Hello,

We sell a building-block system online for children from eight up. We want to add a motorised two-legged robot that a child builds from blocks, switches on and watches walk. We expect 20,000 kits a year, in the middle of our price range.

The pieces must join the blocks our customers own. Bodies sit on a 20 mm pitch, half bodies are 10 mm thick, and joints lie on a 10 mm grid. Studs are 7 mm square and 8 mm long, in matching sockets. The robot must go together and come apart by hand, without tools. Kits travel by parcel post, and most returns concern fine mechanisms that arrive loose or that a child couldn't assemble. Those must arrive ready to use.

Standing, with everything on it, the robot should stay within 150 mm long, 140 mm wide and 190 mm high, and weigh under 350 g with its cells. On a hard, level indoor floor it should walk by itself, forwards or backwards, at half a metre a minute or more, for four hours on one set of household cells. Our safety file covers a 3 V supply and 1.5 W of motor power in all. Switched off, it should stand on its own feet. Children should be able to see how the drive works.

Somebody will hold a foot while it walks, and nothing may break. Neither a blocked drive nor a short circuit may make anything hot. EN 71-1 and EN IEC 62115 apply.

The maker is a moulder of small plastic toys. His presses take moulds with four side slides at most, and every new mould has to be earned back, so please keep the number of different pieces down.

Regards

The designer's answer:

**What the walk asks of the drive**

The robot will weigh about 300 g, or 3 N. I give the legs cranks of 10 mm, one grid step. The whole weight on one crank asks 3 N x 10 mm = 0.03 N m. For friction and the leverage of the legs I allow 0.05 N m, an estimate still to be tested. The other loads come from children: a held foot, a pulled joint, a short circuit.

**One motor for both legs**

A motor for each leg would allow steering. But two 1.5 W motors break the power limit, and without sensors and a controller their legs would drift out of step. One motor on one cross axle keeps both legs in time.

**A leg guided by a beam**

A leg hung on a crank alone would swing freely. A guide slot would hold it, but needs a new sliding piece. I use a rocker instead, made from the same 100 mm beam as the torso and feet. The crank pin is 50 mm above the sole, and the rocker, 80 mm between pivots, holds the leg 60 mm higher. The fixed pivots are 88 mm apart. Since 10 + 88 is less than 60 + 80, the crank turns right round. The pin moves 20 mm fore and aft in all, so the sole sweeps about 20 x 110/60 = 37 mm.

Both routes to the leg must end at the same width. From the middle, the crank route is 21 + 10 + 5.5 + 10 + 5.5 = 52 mm: crank, pivot block, idling half block, second pivot block. The rocker route is 20 + 1 + 5.5 + 10 + 10 + 5.5 = 52 mm. Its 1 mm is a shoulder on the pivot plate at the rocker's root. With a single pivot block at the crank pin, the leg would sit 5.5 mm askew.

**Feet that rock**

Most of the torso lies ahead of the legs, so each foot reaches 70 mm forward and 30 mm back. Toes reach 20 mm inward. Toes crossing the middle would let it stand on one foot, but the feet pass each other by 37 mm each way: a 20 mm toe needs a gap of 20 + 2 x 37 = 94 mm, and the other foot's toes leave 60 mm at most. So the weight stays between the feet and the robot rocks, by about atan(20/84) = 13 degrees. This wastes much of the stroke. I expect some 12 mm a turn, still to be tested.

Both feet are the same beam, so their inner sockets lie 10 mm out of line. The toes' studs, 5 mm off centre, make this up: all four toes go in the same way up, and the front ones are level. Turned over in its socket, the right front toe would sit 10 mm further back, so the building instructions show which way it goes.

**198 to 1, in plain view**

A 130-size motor gives 11,000 rpm and 3 mN m stalled. An 8-tooth pinion drives a 37-tooth crown, and three 10-to-35 stages follow: 37/8 x 3.5³ = 198. At 60% efficiency that gives 55 rpm free, 0.35 N m stalled and 0.1 N m at the motor's rated 0.9 mN m. Walking leaves about 47 rpm, or 0.56 m a minute.

One stage fewer gives 57 to 1 and 0.10 N m stalled. Walking could then take half the stall torque and about 0.8 A, which empties AA cells in some 2.5 hours. One stage more gives 16 rpm, under 0.2 m a minute. A worm, at perhaps 30% efficiency, would leave 0.05 N m rated and no margin.

The gears are moulded acetal, greased. All but the motor's pinion sit on two steel axles 13.5 mm apart. Two clear ABS halves split at the axles show the train and let it be laid in from above. Four screws close them, and two spigots line up the split bearings.

**Half a turn apart, and safe to hold**

To stand, both cranks point down; to walk, they must be half a turn apart. Each crank therefore sits on a detent clutch with 12 clicks, and six clicks by hand change one into the other. The same clutch protects a held leg. I aim for 0.11 N m, twice the walking torque. Both slipping ask 0.22 N m, which the motor can give at a full 3 V. The last wheel's teeth then carry 0.22/0.0105 = 21 N. On a 4.2 mm face at module 0.6, with a form factor near 0.25, that is about 33 MPa, half of acetal's yield of some 65 MPa; fatigue from repeated slipping is to be tested.

**Pivots a child can't lose**

Loose pins would come back as returns. Each of the eight pivot blocks is two plates with diagonal studs, closed at the factory by a welded pin. One plate is acetal and the other ABS, so unlike plastics rub, and the ABS pin welds to the ABS plate.

**Few blocks, four slides**

The 39 blocks come from five moulds: one beam, three half blocks and one cube. Left and right are the same pieces turned round. ABS grips with 0.02 mm interference, finer than usual moulding scatter, so trial shots must set the moulds' size and show that the scatter can be kept small enough. Nearly all their sockets open up or down, along the mould's pull, and the four other sides take the four slides. At 20,000 kits, moulding suits all the plastic pieces. Metal pins and the plain axle are cold headed, and contacts are stamped.

**Cells, leads and faults**

Two AA cells give 3 V. Walking draws at most 0.2 + 1.2 x 0.05/0.35 = 0.37 A, so roughly 2 Ah lasts over five hours. AAA cells, with about 1 Ah, would miss four. The holder sits on the torso with a slide switch in its front deck. Two coiled leads run round the tail to the gearbox, and swapping the plugs at one end reverses the walk without a reversing switch.

A resettable 0.75 A fuse in the holder guards against a short in the leads or gearbox. A 0.5 A one is glued to the motor's can, whose heat makes it trip sooner when the motor stalls. The motor, switch, fuses, capacitor, screws and cells are bought.

**Order of assembly**

The factory closes the pivot blocks, clutches, plugs, gearbox and holder. The child joins the torso sides, presses the gearbox on from below and the holder from above, and stacks the neck and head. Crank, pivots and rocker follow on each side, then the leg, pressed on both pivots at once. Cells and plugs come last. The four screws open the gearbox for service.

**Check against the brief**

- Size: met, about 132 x 124 x 167 mm standing, leads included, within 150 x 140 x 190 mm.
- Mass: about 300 g by estimate; to be weighed.
- 3 V: met by two cells. 1.5 W: met walking, at 3 x 0.37 = 1.1 W, but missed with a foot held or the motor stalled, at up to 3 x 1.4 = 4.2 W. Unless the buyer's safety file covers that, which is still to be asked, the current must be limited.
- Half a metre a minute: 0.56 m estimated at a full 3 V, but probably missed once the cells fall below about 2.7 V; to be tested, backwards too. The gear ratio of 198 to 1 must come down before release, by an amount to be worked out from the cells' measured voltage in the fourth hour; this costs stall torque and some running time.
- Four hours: over five estimated at 198 to 1, fewer at the lower ratio; to be tested with that.
- Standing when off: met with both cranks down, torso about 7 degrees nose up: the cells, its heaviest pieces, lie 47 mm ahead of the crank pins, within the feet's 70 mm, and most of the rest lies further back. Stopped in mid-stride, it leans by up to about 13 degrees on the edges of its feet until a crank is clicked round; whether it then stays up is to be worked out and tested.
- Studs: met, 7.02 mm square and 8 mm long. Joining and parting by hand: not shown yet. Block grid: met by the blocks, missed by the output axle and the 5.5 mm pivot blocks. Before release, the axle must move to a grid point, and each pivot block with its clearance must fill 10 mm; linkage and case have to be worked out afresh. At the crank pin, one pivot block and a plain half block will then do, and the width becomes 2 x (20 + 3 x 10 + 10) = 120 mm. Grip, estimated at 20 to 30 N for a plug, is to be tested.
- Visible drive, and fine mechanisms closed at the factory: met.
- Held foot, parcel post and both standards: to be tested. Blocked drive and short: missed, as the motor's can may reach 65 °C before its fuse trips, and a short across the open rear cell contacts bypasses the holder's fuse. An earlier cut-out and a cover over the contacts are needed.
- Four slides: met. Few different pieces: met for the 39 blocks, with five moulds, but the whole kit still needs 26. Price and the moulds' payback: not costed, to be worked out before release.

Some weak spots stay open. The last gears have a contact ratio of only 1.2 with all play taken up; less play must raise it. The blocks' sockets have square inside corners, which raise stress; they must get the 0.4 mm radius of the gearbox's. Beams and two of the half blocks need their gates trimmed flush, which must be costed. None of the changes named here and in the check above is in the model yet: it still has the 198 to 1 gearing, the output axle off the grid, and the 5.5 mm pivot blocks with the linkage, case and width that go with them.

design.py (build123d, millimetres) builds the pieces and their assembly, and ends with product, the parts list, where each made piece names the folder of its shop programs. Its other words: bodies: what moves as one, the first standing still; joins: how the copies of a body hold; joints: a tree, each at 0 in the pose drawn; stops: copies that meet at the end of a range; loops: pins that close a linkage; couples: gears, screws, belts and cables; followers: pushed along until they touch; cables: drawn only; order: each copy with the way it comes from, and how far; show: about six seconds of the product at work; limbs: a latch, tab or flap that bends as part of its piece; yearly: how many are made in a year; spec: the ratings, loads, sizes and flows of such a product; drives: what moves each axis. Part 1 of 2:

FILE: design.py
"""Block-built biped walker: one geared motor, two cranks, two four-bar legs."""

import math
from functools import cache

from build123d import *


# ---- The block system
CELL = 10  # one socket to a cell
BLOCK = 2 * CELL
BEAM_CELLS = 10
UNDER = 0.1  # bodies stay under the pitch, so that stacks don't bind
WALL = 1.5
EDGE = 0.3
RIB_PITCH = 3  # two round ribs on each wall between sockets
LOW_RIB = 0.5  # their height in the gearbox and the holder, where a plug pulls out at 20 to 30 N
SOCKET = CELL - 2 * WALL
SOCKET_DEPTH = CELL - WALL
WINDOW_DEPTH = WALL + 0.2  # through a side wall, into the socket behind it
TIGHT = 0.02  # interference of studs: blocks and plugs pull apart by hand
STUD = SOCKET + TIGHT
STUD_LENGTH = 8
STUD_HOLLOW = 4.5
STUD_CORNER = 0.6
LEAD_IN = 0.4
DRAFT = 0.5  # studs and sockets share it, and so grip along their whole length
PIN_DRAFT = 0.7  # of bosses and their holes
PLAY = 0.2  # running fits, on the diameter
GAP = 0.1  # end play between neighbours
SHUT_OFF = 3  # draft of edges along which the mould's halves shut on each other
CORNER, ROOT = WALL / 2, 0.4  # radii inside the housings: between walls, and at the roots of ribs
GATE_ROOM = 0.6  # kept free before a gate's vestige
WELD_TIGHT, WELD_DEEP = 0.3, 1  # ultrasonic shear joints: moulded so tight on the diameter, over this depth, and drawn as welded
SLOPE, SHUT_SLOPE = (math.tan(math.radians(angle)) for angle in (DRAFT, SHUT_OFF))
HOLLOW_ROOT, HOLLOW_CORNER = STUD_HOLLOW - 2 * STUD_LENGTH * SLOPE, CORNER - STUD_LENGTH * SLOPE
Q = CELL / 2  # from a block's middle to a socket's

# ---- Rotary block
ROTARY = 5.5
ROTARY_PLATE = 2.2
ROTARY_CORNER = 3
ROTARY_EDGE = 0.6
JOURNAL_D, JOURNAL_BORE_D, JOURNAL_LENGTH = 11.8, 9, 1.6
THRUST_D = 18
PIVOT_FLOAT = 0.05  # at the thrust ring, and again under the pin's head: the plates rock half a degree
# The welded pin bears 175 N of pull and, over the thrust ring, 1.6 N m of tilt: the studs let go long before
PIVOT_D, PIVOT_LENGTH, PIVOT_HEAD_D, PIVOT_HEAD = 2.8, 3.3, 4.3, 1
PIVOT_WELL, PIVOT_WEB, PIVOT_BOSS_D = 1.3, 1.2, 5.6
FLASH_WELL_D = 1.4  # under the pin's tip, it takes the weld's melt
PIVOT_Z = PIVOT_WELL - PIVOT_FLOAT  # underside of the pin's head, in the socket

# ---- Eye
EYE_D, EYE_THICK, EYE_EDGE = BLOCK - 2 * UNDER, 3.6, 1
EYE_FOOT_D, EYE_FOOT = 16, 1.4  # the disc stands off the head
PUPIL_D, PUPIL_SEAT, PUPIL_RIM, PUPIL_CROWN = 13, 1, 0.4, 1
PEG_D, PEG_HEAD_D, PEG_HEAD, PEG_WELL_D, PEG_WELL = 2, 3.6, 0.8, 4, 1.4  # heat-staked behind the eye

# ---- Linkage, in the torso's frame: y back from its front face, z up from the underside of its beams
TORSO_HALF = BLOCK
TORSO_LENGTH = BLOCK + BEAM_CELLS * CELL
AXLE_Y, AXLE_Z = 94, -15
ROCKER_Y, ROCKER_Z = CELL, CELL
CRANK = CELL
ROCKER = 4 * BLOCK
COUPLER = 3 * BLOCK
PIN_HEIGHT = 5 * CELL  # crank pin above the sole
CRANK_ANGLE = -5  # both cranks stand a little ahead of straight down
IDLER_ANGLE = 40
STAND_OFF = 1  # cranks run this far clear of the torso; a shoulder on each rocker socket sets the rocker out as far
FOOT_AHEAD = BLOCK  # middle of the foot before the leg
NECK_Y = 100

# ---- Gear train: 37/8 x (35/10)^3 = 198 to 1
PRESSURE_ANGLE, BACKLASH, ROOT_ROUND = 20, 0.06, 0.3  # the last in modules
CROWN_MODULE, MOTOR_TEETH, CROWN_TEETH = 0.5, 8, 37
MODULE, PINION_TEETH, WHEEL_TEETH = 0.6, 10, 35
MOTOR_GEAR = (CROWN_MODULE, MOTOR_TEETH, 0.3, 3.05, 5.25)  # module, teeth, shift, root and tip diameters
PINION = (MODULE, PINION_TEETH, 0.25, 4.8, 7.6)
WHEEL = (MODULE, WHEEL_TEETH, -0.25, 19.2, 22)  # long tips: the contact ratio is 1.2 with all play taken up
CENTRES = MODULE * (PINION_TEETH + WHEEL_TEETH) / 2
HEX_AF, HEX_LENGTH, HEX_PLAY = 3, 24.2, 0.04  # the hubs stop on the ends of the hexagon
SPINDLE_D, AXLE_LENGTH = 2.8, 41  # beyond it, a round spindle for each connector
PLAIN_D, PLAIN_LENGTH = 3.5, 17.8
AXLE_CHAMFER = 0.3
GEAR_PLAY, JOURNAL_PLAY = 0.1, 0.15
GEAR_BORE = PLAIN_D + GEAR_PLAY  # also runs on the corners of the hex axle
WHEEL_FACE, PINION_FACE, HEX_GEAR_FACE = 1.5, 4.5, 4.2  # the last teeth bear 35 MPa when both clutches slip
HEX_GEAR_HUB_D, HEX_GEAR_RIM_D, HEX_GEAR_WEB = 7.6, 16, 1.8
MOTOR_PINION_FACE, MOTOR_PINION_TIGHT = 5.5, 0.02  # 25 MPa round the shaft
CROWN_DISC, CROWN_TOOTH = 1.2, 1.15
CROWN_SECTIONS = ((8.9, 0.95, 0.36), (9.9, 1.4, 0.24))  # radius, tooth at its root, tooth at its tip
CROWN_TIP_OFF = 1.6  # from the motor's axis
MOTOR_X = -2.3
TRAIN_HALF = 7.3  # the gears fill this much to each side
SPACER_D = 5.6
CROWN_BACK = MOTOR_X - CROWN_TIP_OFF - CROWN_TOOTH - CROWN_DISC
CROWN_BOSS = CROWN_BACK + TRAIN_HALF
FLAT_LENGTH = WHEEL_FACE + PINION_FACE
FLAT_2_X = TRAIN_HALF - FLAT_LENGTH
HEX_GEAR_X = TRAIN_HALF - GAP - HEX_GEAR_FACE
FLAT_1_X = HEX_GEAR_X - GAP - FLAT_LENGTH
LONG_SPACER = FLAT_1_X + TRAIN_HALF - 2 * GAP
STAGE = WHEEL_TEETH / PINION_TEETH

# ---- Motor: FA-130 can, with a short knurled shaft
MOTOR_D, MOTOR_FLATS, MOTOR_LENGTH = 20.1, 15.1, 25
MOTOR_NOSE_D, MOTOR_NOSE, MOTOR_TAIL_D, MOTOR_TAIL = 6.15, 1.7, 10, 2.3
MOTOR_SHAFT_D, MOTOR_SHAFT_OUT = 2, 6.5
MOTOR_TAB, MOTOR_TAB_PITCH, MOTOR_TAB_BACK = (2.5, 1.6, 0.3), 5, 23
CAPACITOR_D, CAPACITOR_THICK, CAPACITOR_REACH, LEG_D = 5.5, 2.2, 5.5, 0.5
MOTOR_FUSE_Y, MOTOR_FUSE_REACH, FUSE_PITCH = 53.5, 5.5, 5  # it lies on the can, and warms with it

# ---- Gearbox case
CASE_LENGTH, CASE_HALF_HIGH = 80, 15
MOTOR_BAY = 30  # the wide part, in front
CASE_FRONT = TORSO_LENGTH - CASE_LENGTH
CASE_STEP = CASE_FRONT + MOTOR_BAY
TAIL_SEAT_Y = CASE_FRONT + 1  # the motor's tail reaches into the front wall
MOTOR_Y = TAIL_SEAT_Y + GAP + MOTOR_TAIL + MOTOR_LENGTH  # its front face
BULKHEAD_Y = MOTOR_Y + GAP
SADDLE_Y, SADDLE_DROP, RIB = 58, 5, 1.2  # low saddles let the motor come in beside the crown
MOTOR_WAY_IN = ((0, 1.7), (0.9, 4), (0, 15))  # moves from its seat, away from the crown and up
STEADY_R = 9.3  # a rib behind the crown, under the motor pinion, keeps it in mesh
PAD_WIDE = 7  # seat of the plain axle
CORNER_X = TORSO_HALF - Q
SCREW_D, SCREW_LENGTH, SCREW_HEAD_D, SCREW_HEAD = 2.2, 9.5, 4.2, 1.8
SCREW_SEAT, PILOT_START = 12, 8  # depth of the wells in tray and frame: 2.1 d of full thread engages
SCREW_WELL_D, SCREW_BOSS_D, SCREW_CLEAR, SCREW_PILOT = 4.8, 5.8, 2.6, 1.7
PIN_BOSS_D, TAIL_SCREW_IN = 4.8, 4
SPIGOT_D, SPIGOT, SPIGOT_PLAY, SPIGOT_SLOT = 3.8, 1.2, 0.04, 0.4  # on two screw bosses; the slot takes up the scatter of their distance
TAIL_WINDOW = (7, 6)
SCREWS = [(s * CORNER_X, CASE_FRONT + Q) for s in (1, -1)] + [(s * (CELL - TAIL_SCREW_IN), TORSO_LENGTH - TAIL_SCREW_IN) for s in (1, -1)]
SPIGOTS = SCREWS[::2]  # the left pair: front, tail
CASE_STUDS = [(CORNER_X, CASE_FRONT + Q), (-CORNER_X, CASE_FRONT + 3 * Q), (-Q, NECK_Y + Q)]
CASE_PLUG_Y = CASE_STEP - Q

# ---- Hub and connector, measured outward from the case wall
HUB_D, HUB_BORE_D, HUB_JOURNAL_D, HUB_SHOULDER_D = 28, 24.8, 7, 10
HUB_BACK, HUB_SEAM, HUB_RIM = 0.7, 9.2, 10.6
HUB_ROUND, RIM_ROUND = 2, 1
HUB_FLOOR = HUB_BACK + WALL
HUB_CAP = 2.9  # the connector's thrust face
HUB_COLLAR = -WALL - PLAY  # its face, inside the wall
HUB_PUSH = 0.03  # a light fit on the hexagon and on the spindle's root
HUB_STEP, HUB_MOUTH_D = 5, 26.2  # above the flutes, the seat of the welded rim
RIM_FOOT, RIM_BORE_D = 7.2, 24.6
FLASH_WIDE, FLASH_DEEP = 0.4, 0.5  # a groove under the rim's shoulder, it takes the weld's melt
CLICKS, FLUTE_D, FLUTE_DEEP = 12, 2, 0.35  # each clutch slips near 0.11 N m, and walking asks 0.05 of it at most
CONNECTOR_FACE = TORSO_HALF + STAND_OFF - CELL
CONNECTOR_D = 24.1
TILT_ROOM = 0.25  # the spindle alone takes the crank's tilt, so the lugs run clear of the rim
FINGERS, FINGER_THICK, FINGER_FOOT = 4, 0.8, 2.6
CLICK_SPAN, FINGER_SLOT = 32, 6  # degrees
NOSE_D, NOSE_LENGTH, NOSE_PRELOAD = 1.6, 1.2, 0.05  # each finger presses into its flute
LUG_ANGLES, LUG_HIGH, LUG_WALL = (-45, 45, 135), 1.3, 1.2  # the socket takes the fourth corner
LUG_WALL_SPAN = 360 / FINGERS - CLICK_SPAN - 2 * FINGER_SLOT
LUG_SPAN = LUG_WALL_SPAN - 2  # its wall is wider, so that the mould can shut on it at a slant
LUG_TOP = RIM_FOOT - TILT_ROOM

# ---- Battery holder: two IEC LR6 (AA) cells
HOLDER_LENGTH, HOLDER_HIGH, HOLDER_EDGE = 80, 20, 0.6
BAY_FRONT, BAY_REAR, BAY_FLOOR, BAY_UNDERSIDE = 12, 67, 4.8, 3.5
SCALLOP_R, SCALLOP_Y, SCALLOP_DEEP = 20, 40, 10.5
AA_D, AA_LENGTH, AA_PIP_D, AA_PIP, AA_LARGEST_D = 14.3, 50.3, 5.1, 1.2, 14.5
AA_X = 9
AA_Z = BAY_FLOOR + AA_LARGEST_D / 2 + GAP
CRADLES, CRADLE_INNER = (24, 56), 4  # on the outside they reach the cell's axis
NUB_Y, NUB_LENGTH, NUB_TIP, NUB_UNDER, NUB_TOP = (23, 57), 3, 2.45, 15.3, 16.8  # the divider springs them over the cells
NUB_ROOT = 0.8
SNAP_Y, SNAP_WINDOW, SNAP_BARB, SNAP_SILL = (7.5, 70.6), 2, 0.5, 1.8
# Each barb hangs on an arm from the top of a post: it springs in at 1% strain, and bears 26 N (39 in front) before it yields
HOOK_WIDE, HOOK_HIGH, HOOK_ARM, HOOK_SLOT, HOOK_POST, HOOK_BRIDGE = (5.8, 4.2), 9.7, 1, 1.1, 2.4, 1.6  # wide at the base's underside
BASE_HALF, BASE_FRONT, BASE_REAR = TORSO_HALF - WALL - PLAY, WALL + PLAY, HOLDER_LENGTH - WALL - GATE_ROOM  # it is gated on its rear edge
HOLDER_STUDS = [(Q, Q), (-CORNER_X, 25), (CORNER_X, 55), (-CORNER_X, 65)]
HOLDER_PLUG_Y = HOLDER_LENGTH - Q
SWITCH_Y, SWITCH_TRAVEL = 6, 3
SWITCH_BODY, SWITCH_LEVER, SWITCH_PIN = (11, 6, 5), (2, 2, 4), (0.8, 0.4, 3.5)
EAR_X, EAR_HOLE, EAR_WIDE, EAR_THICK = 9.5, 2, 4, 0.5  # its two mounting ears
KNOB, KNOB_FLANGE = (5.4, 4.4, 3.5), (12, 7, 1)
KNOB_TIGHT = 0.06  # also of the pegs in the ears
KNOB_Z = HOLDER_HIGH - WALL - GAP - KNOB_FLANGE[2]
SWITCH_Z = KNOB_Z - GAP - SWITCH_BODY[2]
EAR_Z = SWITCH_Z + SWITCH_BODY[2] - EAR_THICK
FUSE_D, FUSE_THICK, FUSE_X, FUSE_Y, FUSE_Z = 6.5, 2.4, 2.5, 72.5, 3.2

# ---- Contacts
STRIP, BEND_R, BEND_K = 0.3, 0.6, 0.43
PLATE_WIDE, PLATE_HIGH, PLATE_CORNER = 12, 14.6, 0.5
TAB_WIDE, TAB_NECK, TAB_FOOT, SOLDER_HOLE = 2.8, 1.2, 3, 1.5
TAB_TOP = BAY_FLOOR - TAB_NECK - BEND_R  # of the folded tab, in the holder
SLOT_WIDE, SLOT_LIP = 1, 0.9
PIP_D, PIP_HIGH = 2.6, 0.9  # meets the shortest IEC LR6 pip with the cell's shoulder 0.3 clear of the slot's lips
SPRING_D, SPRING_WIRE, SPRING_COILS, SPRING_FREE = 5.6, 0.5, 2, 5.8  # 3 N on the shortest IEC LR6 cell, 7 N on the longest
EYELET_D, EYELET_HIGH = 4.35, 0.7  # drawn up from the plate, and crimped into the end coil
CELL_START = STRIP + PIP_HIGH + AA_LENGTH
SPRING_FITTED = BAY_REAR - BAY_FRONT - CELL_START - STRIP
TERMINAL_D, COLLAR_D, COLLAR, TERMINAL_PROUD = 2.5, 4.5, 1.6, 5
SOLDER_GROOVE_D, SOLDER_GROOVE = 3.9, 0.6  # round the collar of the motor's pins
FORK_OUTSIDE, FORK_WIDE, FORK_WING, FORK_HOLE, FORK_HOLE_AT = 4.3, 2.6, 7.2, 0.6, 1.8
FORK_ANGLE, FORK_ARM, FORK_TIP_ANGLE, FORK_TIP, FORK_FREE = 95.5, 6.1, 30, 0.9, 2

# ---- Plug and lead
PLUG_HIGH, PLUG_WALL, PLUG_LID = 15, 1.2, 1.1
PLUG_DIMPLE_D, PLUG_DIMPLE, PLUG_DIMPLE_Z = 5.5, 0.2, 7.5
PLUG_WINDOW, PLUG_CATCH_Z, PLUG_BARB = (2.2, 1.2), 13, 0.35
PLUG_ARM, PLUG_STEM, PLUG_YOKE_Z = 1.2, 1.4, 4.4  # the arms are 7 long, and bend by 1.4%
PLUG_ROOM = CELL - UNDER - 2 * PLUG_WALL
LEAD_D, LEAD_NOTCH, LEAD_Z = 1.1, 1.4, 13.2
COIL_R, COIL_PITCH = 3.2, 4.2
WIRE_D = 0.8

UP = (Align.CENTER, Align.CENTER, Align.MIN)
DOWN = (Align.CENTER, Align.CENTER, Align.MAX)
X, Y, Z = Vector(1, 0, 0), Vector(0, 1, 0), Vector(0, 0, 1)


def frame(origin, x_dir=X, z_dir=Z):
    return Location(Plane(origin=origin, x_dir=x_dir, z_dir=z_dir))


def polar(radius, degrees):
    return radius * math.cos(math.radians(degrees)), radius * math.sin(math.radians(degrees))


def inside_corners(edges, low, high):
    """Those of the edges that lie in inside corners, with their middles between two heights."""
    return sorted((e for e in edges if low < e.center().Z < high and e.is_interior), key=lambda e: [round(v, 2) for v in e.center()])


def housing_room(x, front, rear, wide, z, high, radius=CORNER):
    """A drafted room with its mouth at z, rounded where its walls meet each other and its floor. high is negative if it opens upward."""
    with BuildPart() as room:
        with BuildSketch():
            Rectangle(wide, rear - front)
        extrude(amount=abs(high), taper=DRAFT)
        if radius:
            fillet([e for e in room.edges() if e.center().Z > GAP], radius)
    return frame((x, (front + rear) / 2, z), z_dir=Z if high > 0 else -Z) * room.part


def sector(inner, outer, middle, span):
    """A piece of a ring, between two radii and over span degrees."""
    angles = (middle - span / 2, middle, middle + span / 2)
    with BuildSketch() as ring:
        with BuildLine():
            a, b = (ThreePointArc(*(polar(r, t) for t in angles)) for r in (inner, outer))
            Line(a @ 0, b @ 0)
            Line(a @ 1, b @ 1)
        make_face()
    return ring.sketch


# ---------------------------------------------------------------- blocks


@cache
def stud(rounded=False):
    """The hollow square stud, standing on z = 0. rounded: its hollow has round corners, where it stays in a socket"""
    with BuildPart() as part:
        with BuildSketch():
            RectangleRounded(STUD, STUD, STUD_CORNER)
        extrude(amount=STUD_LENGTH, taper=DRAFT)
        chamfer(part.faces().sort_by(Axis.Z)[-1].edges(), LEAD_IN)
        with BuildSketch(Plane.XY.offset(STUD_LENGTH)):
            if rounded:
                RectangleRounded(STUD_HOLLOW, STUD_HOLLOW, CORNER)
            else:
                Rectangle(STUD_HOLLOW, STUD_HOLLOW)
        extrude(amount=-STUD_LENGTH, taper=DRAFT, mode=Mode.SUBTRACT)
    return part.part


@cache
def socket_room(shared, depth, rib=WALL / 2, corner=0):
    """The room in one socket, its mouth on z = 0. shared: which of its walls (-x, +x, -y, +y) it has in common with a neighbour.
    Those are thinner on this side, and carry two ribs that bring the socket to size. corner: the radius of its inside corners."""
    left, right, low, high = (SOCKET / 2 + rib * thin for thin in shared)
    axis = (SOCKET + WALL) / 2
    ribs = [(x, s * RIB_PITCH / 2) for x, thin in ((-axis, shared[0]), (axis, shared[1])) if thin for s in (1, -1)]
    ribs += [(s * RIB_PITCH / 2, y) for y, thin in ((-axis, shared[2]), (axis, shared[3])) if thin for s in (1, -1)]
    with BuildPart() as room:
        with BuildSketch():
            with Locations((-left, -low)):
                Rectangle(left + right, low + high, align=Align.MIN)
        extrude(amount=-depth, taper=DRAFT)
        if corner:
            fillet([e for e in room.edges() if e.center().Z < -GAP], corner)
        with Locations(ribs):
            Cone(WALL / 2 + depth * SLOPE, WALL / 2, depth, align=DOWN, mode=Mode.SUBTRACT)
    return room.part


def sockets(face, columns, rows, cells, depth):
    """The rooms in those cells of a face that is columns x rows cells large."""
    return [face * Pos((i + 0.5 - columns / 2) * CELL, (j + 0.5 - rows / 2) * CELL) * socket_room((i > 0, i < columns - 1, j > 0, j < rows - 1), depth)
            for i, j in cells]


def side_face(way, reach):
    return frame(way * reach, Z.cross(way), way)


def wide_sockets(columns):
    """Of a half block or beam: its two rows of cells open up and down by turns."""
    cells = [(i, i % 2) for i in range(columns)]
    return [sockets(turn * Pos(0, 0, Q), columns, 2, cells, SOCKET_DEPTH) for turn in (Rot(0, 0, 0), Rot(180, 0, 0))]


def flat_block(columns, studs):
    """A half block or beam. Every second cell of each narrow side has a window. studs: (place, direction)."""
    length = columns * CELL
    with BuildPart() as part:
        Box(length - UNDER, BLOCK - UNDER, CELL - UNDER)
        chamfer(part.edges(), EDGE)
        for rooms in wide_sockets(columns):
            add(rooms, mode=Mode.SUBTRACT)
        for way, reach, count in ((Y, CELL, columns), (-Y, CELL, columns), (X, length / 2, 2), (-X, length / 2, 2)):
            add(sockets(side_face(way, reach), count, 1, [(i, 0) for i in range(1, count, 2)], WINDOW_DEPTH), mode=Mode.SUBTRACT)
        with Locations([frame(Vector(at) - way * UNDER / 2, Y, way) for at, way in studs]):
            add(stud())
    return part.part


def make_blue_half_block():
    return flat_block(2, [((-Q, -Q, -Q), -Z)])


def make_mint_half_block():
    return flat_block(2, [((CELL, -Q, 0), X)])


def make_aqua_half_block():
    return flat_block(2, [((CELL, -Q, 0), X), ((-CELL, Q, 0), -X)])


def make_beam():
    return flat_block(BEAM_CELLS, [((BEAM_CELLS * Q, -Q, 0), X)])


def cube_sockets():
    """Four on top, three beside the stud below, and the cell behind the stud, which opens to one side only."""
    deep = CELL - WALL / 2
    return (sockets(Pos(0, 0, CELL), 2, 2, [(0, 0), (0, 1), (1, 0), (1, 1)], deep),
            sockets(Rot(180, 0, 0) * Pos(0, 0, CELL), 2, 2, [(0, 0), (1, 0), (1, 1)], deep),
            sockets(side_face(-X, CELL), 2, 2, [(1, 0)], deep))


def cube_windows(way):
    """Two on the diagonal of each side; on -x the lower one is the deep socket."""
    return sockets(side_face(way, CELL), 2, 2, [(0, 1)] if way == -X else [(0, 1), (1, 0)], WINDOW_DEPTH)


def make_cube():
    with BuildPart() as part:
        Box(BLOCK - UNDER, BLOCK - UNDER, BLOCK - UNDER)
        chamfer(part.edges(), EDGE)
        for rooms in cube_sockets():
            add(rooms, mode=Mode.SUBTRACT)
        for way in (X, Y, -X, -Y):
            add(cube_windows(way), mode=Mode.SUBTRACT)
        with Locations(frame((-Q, -Q, UNDER / 2 - CELL), z_dir=-Z)):
            add(stud())
    return part.part


def rotary_plate(shoulder=0):
    """Either plate of a rotary block: its outer face on z = 0, two studs below it. A shoulder holds the plate off its block."""
    corners = [(s * Q, s * Q) for s in (1, -1)]
    with BuildPart() as part:
        with BuildSketch():
            RectangleRounded(BLOCK - UNDER, BLOCK - UNDER, ROTARY_CORNER)
        extrude(amount=ROTARY_PLATE)
        fillet(part.edges().filter_by(Plane.XY), ROTARY_EDGE)
        if shoulder:
            outer = BLOCK - 2 * (ROTARY_EDGE + UNDER)
            with BuildSketch():
                RectangleRounded(outer, outer, ROTARY_CORNER - ROTARY_EDGE)
                Rectangle(outer - 2 * WALL, outer - 2 * WALL, mode=Mode.SUBTRACT)
                with Locations(corners):
                    RectangleRounded(STUD, STUD, STUD_CORNER)
                    RectangleRounded(HOLLOW_ROOT, HOLLOW_ROOT, HOLLOW_CORNER, mode=Mode.SUBTRACT)
            extrude(amount=-shoulder)
        with Locations([frame((x, y, -shoulder), z_dir=-Z) for x, y in corners]):
            add(stud(True))
    return part.part


def rotary_socket(shoulder):
    """The plate that turns on the pin: a thrust ring, a groove for the journal, and a well for the pin's head. Inside"""
    top = ROTARY - ROTARY_PLATE - PIVOT_FLOAT
    floor, web = ROTARY - ROTARY_PLATE - JOURNAL_LENGTH - PLAY, PIVOT_WELL + PIVOT_WEB
    outer, inner, bore, well = (JOURNAL_D + PLAY) / 2, JOURNAL_BORE_D / 2 - PLAY, (PIVOT_D + PLAY) / 2, (PIVOT_HEAD_D + PLAY) / 2
    with BuildPart() as part:
        add(rotary_plate(shoulder))
        with Locations((0, 0, ROTARY_PLATE)):
            Cylinder(THRUST_D / 2, top - ROTARY_PLATE, align=UP)
            Cylinder(inner, web - ROTARY_PLATE, align=UP)
        with BuildSketch(Plane.XZ):
            Polygon((0, 0), (well, 0), (well, PIVOT_WELL), (bore, PIVOT_WELL), (bore, web), (inner, web), (inner, floor), (outer, floor),
                    (outer, top - PLAY), (outer + PLAY, top), (0, top), align=None)
        revolve(axis=Axis.Z, mode=Mode.SUBTRACT)
    return part.part


def make_rotary_socket():
    return rotary_socket(0)


def make_rocker_socket():
    """The rotary socket at a rocker's root. It seats on its shoulder with both studs right home. Shoulder"""
    return rotary_socket(STAND_OFF)


def make_rotary_journal(welded=True):
    """The plate with the ring journal, and a boss that the pin is welded into. As moulded, its hole steps in below a pilot. Inside"""
    end, boss = ROTARY_PLATE + JOURNAL_LENGTH, ROTARY - PIVOT_WELL - PIVOT_WEB - PLAY
    bore, outer, floor = JOURNAL_BORE_D / 2, JOURNAL_D / 2, ROTARY - PIVOT_Z - PIVOT_LENGTH
    with BuildPart() as part:
        add(rotary_plate())
        with BuildSketch(Plane.XZ):
            Polygon((bore, ROTARY_PLATE), (outer, ROTARY_PLATE), (outer, end - EDGE), (outer - EDGE, end), (bore, end), align=None)
        revolve(axis=Axis.Z)
        Cylinder(PIVOT_BOSS_D / 2, boss, align=UP)
        fillet([e for e in part.edges().filter_by(GeomType.CIRCLE) if e.is_closed and abs(e.center().Z - ROTARY_PLATE) < PIVOT_FLOAT], EDGE)
        with Locations((0, 0, floor)):  # the floor of this hole sets the float
            Cylinder((PIVOT_D if welded else PIVOT_D - WELD_TIGHT) / 2, PIVOT_LENGTH, align=UP, mode=Mode.SUBTRACT)
        with Locations((0, 0, floor + WELD_DEEP)):
            Cylinder(PIVOT_D / 2, PIVOT_LENGTH, align=UP, mode=Mode.SUBTRACT)
        Cylinder(FLASH_WELL_D / 2, floor, align=UP, mode=Mode.SUBTRACT)
        with Locations((0, 0, boss)):
            Cone(PIVOT_D / 2 - EDGE, PIVOT_D / 2 + EDGE, 2 * EDGE, align=DOWN, mode=Mode.SUBTRACT)
    return part.part


def make_pivot_pin():
    """Goes in between the socket's studs, and is welded ultrasonically into the journal."""
    with BuildPart() as part:
        Cylinder(PIVOT_D / 2, PIVOT_LENGTH, align=UP)
        chamfer(part.edges().filter_by(GeomType.CIRCLE).sort_by(Axis.Z)[-1], EDGE)
        Cylinder(PIVOT_HEAD_D / 2, PIVOT_HEAD, align=DOWN)
    return part.part


def make_eye():
    with BuildPart() as part:
        with Locations((0, 0, EYE_FOOT)):
            Cylinder(EYE_D / 2, EYE_THICK - EYE_FOOT, align=UP)
        fillet(part.edges().filter_by(GeomType.CIRCLE).sort_by(Axis.Z)[-1], EYE_EDGE)
        Cylinder(EYE_FOOT_D / 2, EYE_FOOT, align=UP)
        with Locations((0, 0, EYE_THICK)):
            Cylinder(PUPIL_D / 2, PUPIL_SEAT, align=DOWN, mode=Mode.SUBTRACT)
        Cylinder((PEG_D + PLAY) / 2, EYE_THICK, align=UP, mode=Mode.SUBTRACT)
        Cylinder(PEG_WELL_D / 2, PEG_WELL, align=UP, mode=Mode.SUBTRACT)
        with BuildSketch():  # pad over the stud's outer corner
            with Locations((Q, Q)):
                RectangleRounded(STUD, STUD, STUD_CORNER)
        extrude(amount=EYE_THICK - EYE_EDGE - EDGE)
        with Locations(frame((Q, Q, 0), z_dir=-Z)):
            add(stud())
    return part.part


def make_pupil(staked=True):
    r, rim, shank = (PUPIL_D - PLAY) / 2, PUPIL_SEAT + PUPIL_RIM, EYE_THICK - PUPIL_SEAT - PEG_WELL
    end_d, end = (PEG_HEAD_D, PEG_HEAD) if staked else (PEG_D, PEG_HEAD * (PEG_HEAD_D / PEG_D) ** 2)
    with BuildPart() as part:
        with BuildSketch(Plane.XZ):
            with BuildLine():
                Polyline((0, rim + PUPIL_CROWN), (0, 0), (r - EDGE, 0), (r, EDGE), (r, rim))
                TangentArc((0, rim + PUPIL_CROWN), (r, rim), tangent=(1, 0))
            make_face()
        revolve(axis=Axis.Z)
        Cylinder(PEG_D / 2, shank, align=DOWN)
        with Locations((0, 0, -shank)):
            Cylinder(end_d / 2, end, align=DOWN)
    return part.part


# ---------------------------------------------------------------- gear train


@cache
def gear_outline(module, teeth, shift, root_d, tip_d):
    """Involute teeth with rounded roots, the first on +x. Wheels take the backlash."""
    alpha, pitch = math.radians(PRESSURE_ANGLE), module * teeth / 2
    base, root, tip = pitch * math.cos(alpha), root_d / 2, tip_d / 2
    involute = lambda a: math.tan(a) - a
    thick = module * (math.pi / 2 + 2 * shift * math.tan(alpha)) - BACKLASH * (shift < 0)
    half = lambda r: math.degrees(thick / 2 / pitch + involute(alpha) - involute(math.acos(min(1, base / r))))
    step, flank = 360 / teeth, [base + (tip - base) * (k / 4) ** 1.5 for k in range(5)]
    with BuildSketch() as outline:
        with BuildLine():
            for at in (k * step for k in range(teeth)):
                for s in (-1, 1):
                    points = [polar(r, at + s * half(r)) for r in flank]
                    Line(polar(root, at + s * half(base)), points[0])
                    ThreePointArc(*points[:3])
                    ThreePointArc(*points[2:])
                Line(polar(tip, at - half(tip)), polar(tip, at + half(tip)))
                Line(polar(root, at + half(base)), polar(root, at + step - half(base)))
        make_face()
        fillet([v for v in outline.vertices() if math.hypot(v.X, v.Y) < root + GAP], ROOT_ROUND * module)
    return outline.sketch


def bore_lead_in(diameter, z=0):
    """Countersink at the lower end of a bore."""
    with BuildPart() as cone:
        with Locations((0, 0, z)):
            Cone(diameter / 2 + EDGE, diameter / 2 - EDGE, 2 * EDGE, align=UP)
    return cone.part


def make_motor_pinion():
    """Its bore is blind: it stops on the shaft's end, and fills from the middle without a weld line."""
    with BuildPart() as part:
        extrude(gear_outline(*MOTOR_GEAR), amount=MOTOR_PINION_FACE, dir=Z)
        Cylinder((MOTOR_SHAFT_D - MOTOR_PINION_TIGHT) / 2, MOTOR_SHAFT_OUT - MOTOR_NOSE - GAP, align=UP, mode=Mode.SUBTRACT)
        add(bore_lead_in(MOTOR_SHAFT_D - EDGE), mode=Mode.SUBTRACT)
    return part.part


def make_crown_gear():
    face, length = CROWN_BOSS + CROWN_DISC, FLAT_2_X - GAP + TRAIN_HALF
    outer = CROWN_SECTIONS[1][0]
    with BuildPart() as tooth:
        for radius, root, tip in CROWN_SECTIONS:
            with BuildSketch(Plane.YZ.offset(radius)):
                Polygon((-root / 2, face), (root / 2, face), (tip / 2, face + CROWN_TOOTH), (-tip / 2, face + CROWN_TOOTH), align=None)
        loft(ruled=True)
    with BuildPart() as part:
        Cylinder(SPACER_D / 2, CROWN_BOSS, align=UP)
        with Locations((0, 0, CROWN_BOSS)):
            Cylinder(outer + GAP / 2, CROWN_DISC, align=UP)
        with PolarLocations(0, CROWN_TEETH):
            add(tooth.part)
        with BuildSketch(Plane.XY.offset(face)):
            add(gear_outline(*PINION))
        extrude(amount=length - face)
        Cylinder(GEAR_BORE / 2, length, align=UP, mode=Mode.SUBTRACT)
        with Locations(frame((0, 0, 0)), frame((0, 0, length), z_dir=-Z)):
            add(bore_lead_in(GEAR_BORE), mode=Mode.SUBTRACT)
    return part.part


def make_flat_gear():
    with BuildPart() as part:
        extrude(gear_outline(*WHEEL), amount=WHEEL_FACE, dir=Z)
        with BuildSketch(Plane.XY.offset(WHEEL_FACE)):
            add(gear_outline(*PINION))
        extrude(amount=PINION_FACE)
        Cylinder(GEAR_BORE / 2, FLAT_LENGTH, align=UP, mode=Mode.SUBTRACT)
        add(bore_lead_in(GEAR_BORE), mode=Mode.SUBTRACT)
    return part.part


def make_hex_gear():
    """Slides on the hex axle, which keys it. Cored from both sides between hub and rim."""
    with BuildPart() as part:
        with BuildSketch():
            add(gear_outline(*WHEEL))
            RegularPolygon((HEX_AF + HEX_PLAY) / 2, 6, major_radius=False, mode=Mode.SUBTRACT)
        extrude(amount=HEX_GEAR_FACE)
        with BuildSketch(Plane.XY, Plane.XY.offset((HEX_GEAR_FACE + HEX_GEAR_WEB) / 2)):
            Circle(HEX_GEAR_RIM_D / 2)
            Circle(HEX_GEAR_HUB_D / 2, mode=Mode.SUBTRACT)
        extrude(amount=(HEX_GEAR_FACE - HEX_GEAR_WEB) / 2, mode=Mode.SUBTRACT)
        add(bore_lead_in(HEX_AF), mode=Mode.SUBTRACT)
    return part.part


def make_long_spacer():
    with BuildPart() as part:
        Cylinder(SPACER_D / 2, LONG_SPACER, align=UP)
        Cylinder(GEAR_BORE / 2, LONG_SPACER, align=UP, mode=Mode.SUBTRACT)
    return part.part


def make_hex_axle():
    with BuildPart() as part:
        Cylinder(SPINDLE_D / 2, AXLE_LENGTH)
        chamfer(part.edges().filter_by(GeomType.CIRCLE), AXLE_CHAMFER)
        with BuildSketch():
            RegularPolygon(HEX_AF / 2, 6, major_radius=False)
        extrude(amount=HEX_LENGTH / 2, both=True)
    return part.part


def make_plain_axle():
    with BuildPart() as part:
        Cylinder(PLAIN_D / 2, PLAIN_LENGTH)
        chamfer(part.edges().filter_by(GeomType.CIRCLE), AXLE_CHAMFER)
    return part.part


def make_axle_hub():
    """White cup on each end of the hex axle. Its journal runs in the case wall, whose outside is z = 0, between a shoulder and a collar."""
    journal, shoulder, outer, bore, mouth = HUB_JOURNAL_D / 2, HUB_SHOULDER_D / 2, HUB_D / 2, HUB_BORE_D / 2, HUB_MOUTH_D / 2
    start, hex_end, hole = TRAIN_HALF - CELL, HEX_LENGTH / 2 - CELL, (SPINDLE_D - HUB_PUSH) / 2
    lean = (HUB_SEAM - HUB_BACK) * SLOPE
    with BuildPart() as part:
        with BuildSketch(Plane.XZ) as section:
            Polygon((0, start), (shoulder, start), (shoulder, HUB_COLLAR - EDGE), (shoulder - EDGE, HUB_COLLAR), (journal, HUB_COLLAR), (journal, GAP),
                    (shoulder - EDGE, GAP), (shoulder, GAP + EDGE), (shoulder, HUB_BACK), (outer - lean, HUB_BACK), (outer, HUB_SEAM - PLAY),
                    (outer - PLAY, HUB_SEAM), (mouth, HUB_SEAM), (mouth, RIM_FOOT), (mouth - (RIM_FOOT - HUB_STEP) * SLOPE, HUB_STEP),
                    (bore + LEAD_IN, HUB_STEP), (bore, HUB_STEP - LEAD_IN), (bore, HUB_FLOOR), (journal, HUB_FLOOR), (journal - WALL / 2, HUB_CAP),
                    (hole, HUB_CAP), (hole, hex_end), (0, hex_end), align=None)
            fillet(section.vertices().sort_by_distance((outer, HUB_BACK))[0], HUB_ROUND)
        revolve(axis=Axis.Z)
        with Locations((0, 0, HUB_FLOOR)):  # flutes for the connector's clicks
            with PolarLocations(bore + FLUTE_DEEP - FLUTE_D / 2, CLICKS):
                Cylinder(FLUTE_D / 2, HUB_STEP - HUB_FLOOR, align=UP, mode=Mode.SUBTRACT)
        with BuildSketch(Plane.XY.offset(start)):
            RegularPolygon((HEX_AF - HUB_PUSH) / 2, 6, major_radius=False)
        extrude(amount=hex_end - start, mode=Mode.SUBTRACT)
        add(bore_lead_in(HEX_AF + EDGE, start), mode=Mode.SUBTRACT)
    return part.part


def make_hub_rim(welded=True):
    """Welded ultrasonically into the hub's mouth, over the connector's lugs. As moulded, its spigot steps out above a pilot. Placed as the hub is."""
    outer, mouth, bore = HUB_D / 2, HUB_MOUTH_D / 2, RIM_BORE_D / 2
    stock, step, top = mouth + WELD_TIGHT / 2, HUB_SEAM - WELD_DEEP, HUB_SEAM + FLASH_DEEP
    spigot = [(mouth, HUB_SEAM), (stock, HUB_SEAM)] if welded else [(mouth, step - WELD_TIGHT / 2), (stock, step)]
    with BuildPart() as part:
        with BuildSketch(Plane.XZ) as section:
            Polygon((bore, RIM_FOOT), (mouth - PLAY, RIM_FOOT), (mouth, RIM_FOOT + LEAD_IN), *spigot, (stock, top), (stock + FLASH_WIDE - GAP, top),
                    (stock + FLASH_WIDE, HUB_SEAM), (outer, HUB_SEAM), (outer, HUB_RIM), (bore + (HUB_RIM - RIM_FOOT) * SLOPE, HUB_RIM), align=None)
            fillet(section.vertices().sort_by_distance((outer, HUB_RIM))[0], RIM_ROUND)
        revolve(axis=Axis.Z)
    return part.part


def connector_notch():
    """Where the outer corner of the connector's socket breaks through its rim."""
    with BuildPart() as notch:
        with BuildSketch():
            Rectangle(SOCKET, SOCKET)
        extrude(amount=CONNECTOR_FACE - HUB_CAP, taper=SHUT_OFF)
    return frame((-CELL, -CELL, CONNECTOR_FACE), z_dir=-Z) * notch.part


def make_rotating_connector():
    """Turns on the axle's spindle, with a stud and a socket for the crank. Four fingers click in the hub's flutes;
    three rigid lugs lie under its rim. Inside"""
    outer, foot, plate = CONNECTOR_D / 2, HUB_CAP + GAP, CONNECTOR_FACE - WALL
    lug, lug_foot, bore = HUB_MOUTH_D / 2 - TILT_ROOM, LUG_TOP - LUG_HIGH, SPINDLE_D + GEAR_PLAY
    walls = [(k * 360 / FINGERS, CLICK_SPAN, FINGER_THICK, FINGER_FOOT) for k in range(FINGERS)]
    walls += [(middle, LUG_WALL_SPAN, LUG_WALL, lug_foot) for middle in LUG_ANGLES]
    with BuildPart() as nose:
        with Locations((HUB_BORE_D / 2 + FLUTE_DEEP + NOSE_PRELOAD - NOSE_D / 2, 0, FINGER_FOOT)):
            Cylinder(NOSE_D / 2, NOSE_LENGTH, align=UP)
        Cylinder(outer - FINGER_THICK / 2, plate, align=UP, mode=Mode.SUBTRACT)
    with BuildPart() as part:
        with Locations((0, 0, plate)):
            Box(HUB_D, HUB_D, WALL, align=UP)
        with BuildSketch(Plane.XY.offset(foot)):  # the boss, and the socket's walls
            with Locations((-Q, -Q)):
                Rectangle(CELL, CELL)
            Circle(SPACER_D / 2)
        extrude(amount=plate - foot)
        for middle, span, thick, z in walls:  # the fingers, and the walls that carry the lugs
            with BuildSketch(Plane.XY.offset(z)):
                add(sector(outer - thick, outer + WALL, middle, span))
            extrude(amount=plate - z, dir=Z)
        Cylinder(outer, BLOCK, align=UP, mode=Mode.INTERSECT)
        with PolarLocations(0, FINGERS):
            add(nose.part)
        for middle in LUG_ANGLES:
            with BuildSketch(Plane.XZ.rotated((0, 0, middle - LUG_SPAN / 2))):
                Polygon((outer - LEAD_IN, lug_foot), (lug - EDGE, lug_foot), (lug, lug_foot + EDGE), (lug, LUG_TOP), (outer - LEAD_IN, LUG_TOP), align=None)
            revolve(axis=Axis.Z, revolution_arc=LUG_SPAN)
        with BuildSketch(Plane.XY.offset(CONNECTOR_FACE)):  # room for the crank's stud
            with Locations((-Q, -Q)):
                RectangleRounded(SOCKET, SOCKET, STUD_CORNER - GAP)
        extrude(amount=HUB_CAP - CONNECTOR_FACE, taper=DRAFT, mode=Mode.SUBTRACT)
        add(connector_notch(), mode=Mode.SUBTRACT)
        Cylinder(bore / 2, CONNECTOR_FACE, align=UP, mode=Mode.SUBTRACT)
        add(bore_lead_in(bore - PLAY, foot), mode=Mode.SUBTRACT)
        with Locations((-Q, Q, CONNECTOR_FACE)):
            add(stud(True))
    return part.part


# ---------------------------------------------------------------- gearbox case


def case_outline(inset):
    wide, narrow = TORSO_HALF - inset, CELL - inset
    right = [(wide, CASE_FRONT + inset), (wide, CASE_STEP - inset), (narrow, CASE_STEP - inset), (narrow, TORSO_LENGTH - inset)]
    with BuildSketch() as outline:
        Polygon(*right, *((-x, y) for x, y in reversed(right)), align=None)
    return outline.sketch


def motor_section(play):
    with BuildSketch() as section:
        Circle((MOTOR_D + play) / 2)
        Rectangle(MOTOR_FLATS + play, 2 * MOTOR_D, mode=Mode.INTERSECT)
    return section.sketch


def case_rib(x, y, wide, deep, high):
    """A drafted rib on the floor of a case half, with a lead-in round its top."""
    spread = 2 * (high - WALL) * SLOPE
    with BuildPart() as rib:
        with BuildSketch(Plane.XY.offset(WALL)):
            with Locations((x, y)):
                Rectangle(wide + spread, deep + spread)
        extrude(amount=high - WALL, taper=DRAFT)
        chamfer(rib.faces().sort_by(Axis.Z)[-1].edges(), EDGE)
    return rib.part


def case_socket(x, y, depth):
    """The room in a corner socket of the motor bay, ribbed on its two inner walls."""
    front = y < CASE_FRONT + MOTOR_BAY / 2
    return Pos(x, y) * Rot(180, 0, 0) * socket_room((x > 0, x < 0, front, not front), depth, LOW_RIB, ROOT)


def tail_window():
    """The notch in the tray's rear wall."""
    with BuildPart() as notch:
        with BuildSketch(Plane.XY.offset(CASE_HALF_HIGH)):
            with Locations((0, TORSO_LENGTH)):
                Rectangle(TAIL_WINDOW[0], 2 * (WALL + LEAD_IN))
        extrude(amount=-TAIL_WINDOW[1], taper=SHUT_OFF)
    return notch.part


def case_half(upper):
    """Either clear half, open side up: its outer face on z = 0, y as in the torso. The upper one is turned over about y when fitted."""
    hand, rim = -1 if upper else 1, Plane.XY.offset(CASE_HALF_HIGH)
    floor, inside = Plane.XY.offset(WALL), TORSO_HALF - WALL / 2
    well, front_well = (PILOT_START, HOLLOW_ROOT) if upper else (SCREW_SEAT, SOCKET)
    plugs, pin_seat = [(s * CORNER_X, CASE_PLUG_Y) for s in (1, -1)], CASE_HALF_HIGH - (COLLAR + GAP) / 2
    plain_y, steady = AXLE_Y - CENTRES, CELL - WALL / 2 + CROWN_BACK - GAP
    with BuildPart() as part:
        with BuildSketch(rim):
            add(case_outline(UNDER / 2))
        extrude(amount=-CASE_HALF_HIGH, taper=DRAFT)
        for front, rear, half in ((CASE_FRONT + WALL, BULKHEAD_Y, TORSO_HALF), (BULKHEAD_Y + RIB, TORSO_LENGTH - WALL, CELL)):  # motor bay, gear bay
            add(housing_room(0, front, rear, 2 * (half - WALL), CASE_HALF_HIGH, WALL - CASE_HALF_HIGH, 0), mode=Mode.SUBTRACT)
        # columns in the corners, round the sockets and screw wells
        for places, side, high in ((plugs, CELL, CELL), (SCREWS[:2], front_well + 2 * WALL, well + WALL), (SCREWS[2:], 2 * TAIL_SCREW_IN, well + WALL)):
            with BuildSketch(floor):
                with Locations(places):
                    Rectangle(side, side)
                add(case_outline(WALL / 2), mode=Mode.INTERSECT)
            extrude(amount=high - WALL, taper=DRAFT)
        fillet([e for e in inside_corners(part.edges(), 0, CASE_HALF_HIGH) if e.bounding_box().min.Z > GAP], CORNER)
        for places, diameter, start, end in ((plugs, PIN_BOSS_D, CELL, pin_seat), (SCREWS[:2], SCREW_BOSS_D, well + WALL, CASE_HALF_HIGH)):
            with BuildSketch(Plane.XY.offset(start)):
                with Locations(places):
                    Circle(diameter / 2)
            extrude(amount=end - start, taper=PIN_DRAFT)
        with BuildSketch(Plane.XY.offset(well + WALL)):  # at the tail the bosses merge with the corners
            with Locations(SCREWS[2:]):
                Rectangle(SCREW_BOSS_D, SCREW_BOSS_D)
        extrude(amount=CASE_HALF_HIGH - well - WALL, taper=DRAFT)
        # two saddles for the motor, and a rib to each side of its tail
        ribs = [(0, y, wide, WALL, CASE_HALF_HIGH - SADDLE_DROP) for y, wide in ((SADDLE_Y, 2 * inside), (CASE_PLUG_Y, BLOCK + RIB))]
        ribs += [(hand * MOTOR_X + s * (MOTOR_TAIL_D + RIB + EDGE) / 2, TAIL_SEAT_Y + 1, RIB, 2, CASE_HALF_HIGH) for s in (1, -1)]
        # pads for the plain axle
        ribs += [(s * (TRAIN_HALF + GAP / 2 + WALL / 2), plain_y, WALL, PAD_WIDE, CASE_HALF_HIGH) for s in (1, -1)]
        for *plan, high in ribs:
            add(case_rib(*plan, high))
            fillet(inside_corners(part.edges(Select.LAST), 0, high - LEAD_IN), ROOT)
        add(case_rib(hand * (CROWN_BACK - GAP - steady / 2), plain_y - STEADY_R, steady, RIB, CASE_HALF_HIGH))  # steadies the crown
        with BuildSketch(Plane.XY.offset(CASE_HALF_HIGH - Q)):  # the second flat gear reaches into the bulkhead
            with Locations((hand * (FLAT_2_X + WHEEL_FACE / 2 - LEAD_IN), CASE_STEP)):
                Rectangle(WHEEL_FACE + 4 * LEAD_IN, Q)
        extrude(amount=Q, taper=-DRAFT, mode=Mode.SUBTRACT)
        for y, wide, deep in ((TAIL_SEAT_Y + WALL / 2, MOTOR_TAIL_D, MOTOR_TAIL_D / 2), (BULKHEAD_Y - WALL / 2, MOTOR_FLATS, MOTOR_D / 2)):  # room for its two ends
            with BuildSketch(rim):
                with Locations((hand * MOTOR_X, y)):
                    Rectangle(wide + PLAY, WALL)
            extrude(amount=-deep - PLAY, taper=DRAFT, mode=Mode.SUBTRACT)
        with Locations((hand * MOTOR_X, BULKHEAD_Y, CASE_HALF_HIGH)):  # a lead-in on the bulkhead
            Box(MOTOR_FLATS + 2 * LEAD_IN, LEAD_IN, LEAD_IN, rotation=(45, 0, 0), mode=Mode.SUBTRACT)
        motor_axis = Plane(origin=(hand * MOTOR_X, MOTOR_Y, CASE_HALF_HIGH), x_dir=X, z_dir=Y)
        with BuildSketch(motor_axis):
            Circle((MOTOR_NOSE_D + GAP) / 2)
        extrude(amount=MOTOR_NOSE, both=True, mode=Mode.SUBTRACT)
        with BuildSketch(*(motor_axis.offset(y - MOTOR_Y) for y in (SADDLE_Y, CASE_PLUG_Y))):
            add(motor_section(GAP))
        extrude(amount=WALL, both=True, mode=Mode.SUBTRACT)
        for y, diameter, length in ((AXLE_Y, HUB_JOURNAL_D + JOURNAL_PLAY, 2 * BLOCK), (plain_y, PLAIN_D + GAP / 2, PLAIN_LENGTH + PLAY)):
            with Locations((0, y, CASE_HALF_HIGH)):
                Cylinder(diameter / 2, length, rotation=(0, 90, 0), mode=Mode.SUBTRACT)
        # the frame's two spigots line up the split bearings: one in a round seat beside the axles, one in a slot that points at it
        if upper:
            with Locations([(hand * x, y, CASE_HALF_HIGH) for x, y in SPIGOTS]):
                Cylinder(SPIGOT_D / 2, SPIGOT - EDGE, align=UP)
                with Locations((0, 0, SPIGOT - EDGE)):
                    Cone(SPIGOT_D / 2, SPIGOT_D / 2 - EDGE, EDGE, align=UP)
        else:
            front, tail = map(Vector, SPIGOTS)
            with BuildSketch(rim):
                with Locations(tail):
                    Circle((SPIGOT_D + SPIGOT_PLAY) / 2)
                with Locations(front):
                    SlotCenterToCenter(SPIGOT_SLOT, SPIGOT_D + GAP, rotation=X.get_angle(tail - front))
            extrude(amount=-SPIGOT - GAP, mode=Mode.SUBTRACT)
        # sockets, wells and holes, from outside
        add([case_socket(x, y, SOCKET_DEPTH) for x, y in plugs], mode=Mode.SUBTRACT)
        with BuildSketch():
            with Locations(SCREWS[2:]):
                Circle(SCREW_WELL_D / 2)
        extrude(amount=well, taper=DRAFT, mode=Mode.SUBTRACT)
        if upper:  # the front wells carry on a stud's hollow
            with BuildSketch(Plane.XY.rotated((0, 180, 0))):
                with Locations(SCREWS[:2]):
                    RectangleRounded(front_well, front_well, HOLLOW_CORNER)
            extrude(amount=-well, taper=DRAFT, mode=Mode.SUBTRACT)
        for places, diameter, start in ((plugs, TERMINAL_D + GAP, SOCKET_DEPTH), (SCREWS, SCREW_PILOT if upper else SCREW_CLEAR, well)):
            with BuildSketch(Plane.XY.offset(start)):
                with Locations(places):
                    Circle(diameter / 2)
            extrude(amount=CASE_HALF_HIGH + SPIGOT - start, taper=-PIN_DRAFT, mode=Mode.SUBTRACT)
        with Locations([(x, y, pin_seat) for x, y in plugs]):
            Cone(TERMINAL_D / 2, TERMINAL_D / 2 + LEAD_IN, LEAD_IN, align=DOWN, mode=Mode.SUBTRACT)
        if upper:
            with Locations([frame((-x, y, 0), z_dir=-Z) for x, y in CASE_STUDS]):
                add(stud(True))
        else:
            add([case_socket(x, y, well) for x, y in SCREWS[:2]], mode=Mode.SUBTRACT)
            add(tail_window(), mode=Mode.SUBTRACT)
    return part.part


def make_gearbox_tray():
    return case_half(False)


def make_gearbox_frame():
    return case_half(True)


def headed_pin(below, above, pointed_below):
    """Brass pin with a collar about z = 0."""
    with BuildPart() as part:
        with Locations((0, 0, -below)):
            Cylinder(TERMINAL_D / 2, below + above, align=UP)
        ends = part.edges().filter_by(GeomType.CIRCLE).sort_by(Axis.Z)
        chamfer(ends if pointed_below else ends[-1], LEAD_IN)
        Cylinder(COLLAR_D / 2, COLLAR)
    return part.part


MOTOR_PIN_REACH = CASE_HALF_HIGH - SOCKET_DEPTH + TERMINAL_PROUD
HOLDER_COLLAR_Z = HOLDER_HIGH - CELL - (COLLAR + GAP) / 2
HOLDER_PIN_REACH = (HOLDER_COLLAR_Z - WALL - GAP, HOLDER_HIGH - SOCKET_DEPTH + TERMINAL_PROUD - HOLDER_COLLAR_Z)


def make_motor_terminal():
    """Its wire is wound into the collar's groove and soldered before the pin goes into the case."""
    with BuildPart() as part:
        add(headed_pin(MOTOR_PIN_REACH, MOTOR_PIN_REACH, True))
        with BuildSketch():
            Circle(COLLAR_D)
            Circle(SOLDER_GROOVE_D / 2, mode=Mode.SUBTRACT)
        extrude(amount=SOLDER_GROOVE / 2, both=True, mode=Mode.SUBTRACT)
    return part.part

def make_holder_terminal():
    return headed_pin(*HOLDER_PIN_REACH, False)


# ---------------------------------------------------------------- battery holder

CONTACT_SEATS = [frame((s * AA_X, y, BAY_FLOOR), way * X) for s in (1, -1) for y, way in ((BAY_FRONT, 1), (BAY_REAR, -1))]  # +y points into the bay


def nub_shadow(y):
    """The tapered room from the bay's underside up to a pair of nubs."""
    spread = (NUB_UNDER - BAY_UNDERSIDE) * SHUT_SLOPE
    with BuildPart() as room:
        with BuildSketch(Plane.XY.offset(BAY_UNDERSIDE)):
            with Locations((0, y)):
                Rectangle(2 * (NUB_TIP + spread), NUB_LENGTH + 2 * spread)
        extrude(amount=NUB_UNDER - BAY_UNDERSIDE, taper=SHUT_OFF)
    return room.part


def nub_pad(y):
    """Under the nubs the divider is a little thicker, and drafted the other way."""
    with BuildPart() as pad:
        with BuildSketch(Plane.XZ.offset(-y)):
            Polygon((-NUB_ROOT, BAY_UNDERSIDE), (NUB_ROOT, BAY_UNDERSIDE), (NUB_ROOT + GAP, NUB_UNDER), (-NUB_ROOT - GAP, NUB_UNDER), align=None)
        extrude(amount=NUB_LENGTH, both=True)
        add(nub_shadow(y), mode=Mode.INTERSECT)
    return pad.part


def make_battery_holder():
    """Open tray for two cells, with a switch deck in front and a row of sockets behind. Its underside is z = 0."""
    wide, room, middle = 2 * TORSO_HALF - UNDER, 2 * (TORSO_HALF - WALL), HOLDER_LENGTH / 2
    top, divider = Plane.XY.offset(HOLDER_HIGH), WALL - 2 * (HOLDER_HIGH - BAY_FLOOR) * SLOPE
    bay = (room - divider) / 2 - EDGE
    with BuildPart() as part:
        with BuildSketch():
            with Locations((0, middle)):
                Rectangle(wide, HOLDER_LENGTH - UNDER)
        extrude(amount=HOLDER_HIGH, taper=DRAFT)
        fillet([e for e in part.edges() if e.center().Z > 1], HOLDER_EDGE)
        # a bay to each side of the divider
        add([housing_room(s * (divider + bay) / 2, BAY_FRONT, BAY_REAR, bay, HOLDER_HIGH, BAY_FLOOR - HOLDER_HIGH) for s in (1, -1)], mode=Mode.SUBTRACT)
        # rooms below: wiring under the bay, the switch in front, the terminals behind, and a slot that thins the bay's rear wall
        for front, rear, high in ((WALL, HOLDER_LENGTH - WALL, BAY_UNDERSIDE), (WALL, BAY_FRONT - WALL, HOLDER_HIGH - WALL),
                                  (BAY_REAR + WALL, HOLDER_LENGTH - WALL, HOLDER_HIGH - CELL)):
            add(housing_room(0, front, rear, room, 0, high), mode=Mode.SUBTRACT)
        add(housing_room(0, BAY_REAR + WALL, BAY_REAR + WALL + RIB + PLAY, room, 0, HOLDER_HIGH - WALL, ROOT), mode=Mode.SUBTRACT)
        # cradles
        with BuildSketch(Plane.XY.offset(BAY_FLOOR)):
            with Locations([(s * (room / 2 + CRADLE_INNER) / 2, y) for s in (1, -1) for y in CRADLES]):
                Rectangle(room / 2 - CRADLE_INNER, RIB)
        extrude(amount=AA_Z - BAY_FLOOR, taper=DRAFT)
        with Locations([(s * AA_X, y, AA_Z) for s in (1, -1) for y in CRADLES]):
            Cylinder(AA_LARGEST_D / 2, 2 * RIB, rotation=(90, 0, 0), mode=Mode.SUBTRACT)
        with Locations((0, SCALLOP_Y, HOLDER_HIGH - SCALLOP_DEEP + SCALLOP_R)):
            Cylinder(SCALLOP_R, 2 * wide, rotation=(0, 90, 0), mode=Mode.SUBTRACT)
        # nubs on the divider hold the cells down; the floor is open under each
        with BuildSketch(*(Plane(origin=(0, y, 0), x_dir=s * X, z_dir=-s * Y) for s in (1, -1) for y in NUB_Y)):
            Polygon((0, NUB_UNDER), (NUB_TIP, NUB_UNDER), (NUB_TIP, NUB_UNDER + LEAD_IN), (WALL / 2, NUB_TOP), (0, NUB_TOP), align=None)
        extrude(amount=NUB_LENGTH / 2, both=True)
        for y in NUB_Y:
            add(nub_shadow(y), mode=Mode.SUBTRACT)
            add(nub_pad(y))
        # two posts under the deck, with pegs for the switch's ears
        with Locations([(s * EAR_X, SWITCH_Y, EAR_Z + EAR_THICK) for s in (1, -1)]):
            Cylinder(EAR_WIDE / 2 - EDGE, HOLDER_HIGH - WALL - EAR_Z - EAR_THICK, align=UP)
            Cylinder((EAR_HOLE + KNOB_TIGHT) / 2, RIB, align=DOWN)
            with Locations((0, 0, -RIB)):
                Cone(EAR_HOLE / 2 - LEAD_IN, (EAR_HOLE + KNOB_TIGHT) / 2, 2 * LEAD_IN, align=DOWN)
        # a lipped slot for each contact, and a way through the floor for its tab
        for seat in CONTACT_SEATS:
            with BuildSketch(Plane(seat)):
                with Locations((0, (SLOT_WIDE + SLOT_LIP - WALL / 2) / 2)):
                    Rectangle(PLATE_WIDE + 2 * (RIB + GAP), SLOT_WIDE + SLOT_LIP + WALL / 2)
            extrude(amount=PLATE_HIGH - WALL, taper=DRAFT)
            for across, deep in ((PLATE_WIDE, SLOT_WIDE), (PLATE_WIDE - 2 * SLOT_LIP, SLOT_WIDE + SLOT_LIP + GAP)):
                with BuildSketch(Plane(seat)):
                    Rectangle(across, deep, align=(Align.CENTER, Align.MIN))
                extrude(amount=HOLDER_HIGH, taper=-DRAFT, mode=Mode.SUBTRACT)
            with Locations(seat):
                Box(TAB_WIDE + 2 * EDGE, RIB, BAY_FLOOR, align=(Align.CENTER, Align.MIN, Align.MAX), mode=Mode.SUBTRACT)
        for x in (-CORNER_X, -Q, Q, CORNER_X):
            with Locations((x, HOLDER_PLUG_Y, HOLDER_HIGH)):
                add(socket_room((x > -CORNER_X, x < CORNER_X, True, False), SOCKET_DEPTH, LOW_RIB, ROOT), mode=Mode.SUBTRACT)
        with Locations([(s * CORNER_X, HOLDER_PLUG_Y) for s in (1, -1)]):
            Cylinder((TERMINAL_D + GAP) / 2, HOLDER_HIGH, align=UP, mode=Mode.SUBTRACT)
        with BuildSketch(top):
            with Locations((0, SWITCH_Y)):
                RectangleRounded(KNOB[0] + SWITCH_TRAVEL + 2 * EDGE, KNOB[1] + 2 * PLAY, WALL)
        extrude(amount=-WALL, mode=Mode.SUBTRACT)
        with Locations([(s * TORSO_HALF, y, SNAP_SILL) for s in (1, -1) for y in SNAP_Y]):
            Box(2 * (WALL + GAP), SNAP_WINDOW, BAY_UNDERSIDE - SNAP_SILL, align=UP, mode=Mode.SUBTRACT)
    return part.part


def hook_wedge(y, wide):
    """The room between the leaning sides of a pair of hooks, from the base's underside up."""
    with BuildPart() as wedge:
        with BuildSketch(Plane.YZ):
            with Locations((y, 0)):
                Trapezoid(wide, HOOK_HIGH, 90 - SHUT_OFF, align=(Align.CENTER, Align.MIN))
        extrude(amount=BLOCK + WALL, both=True)
    return wedge.part
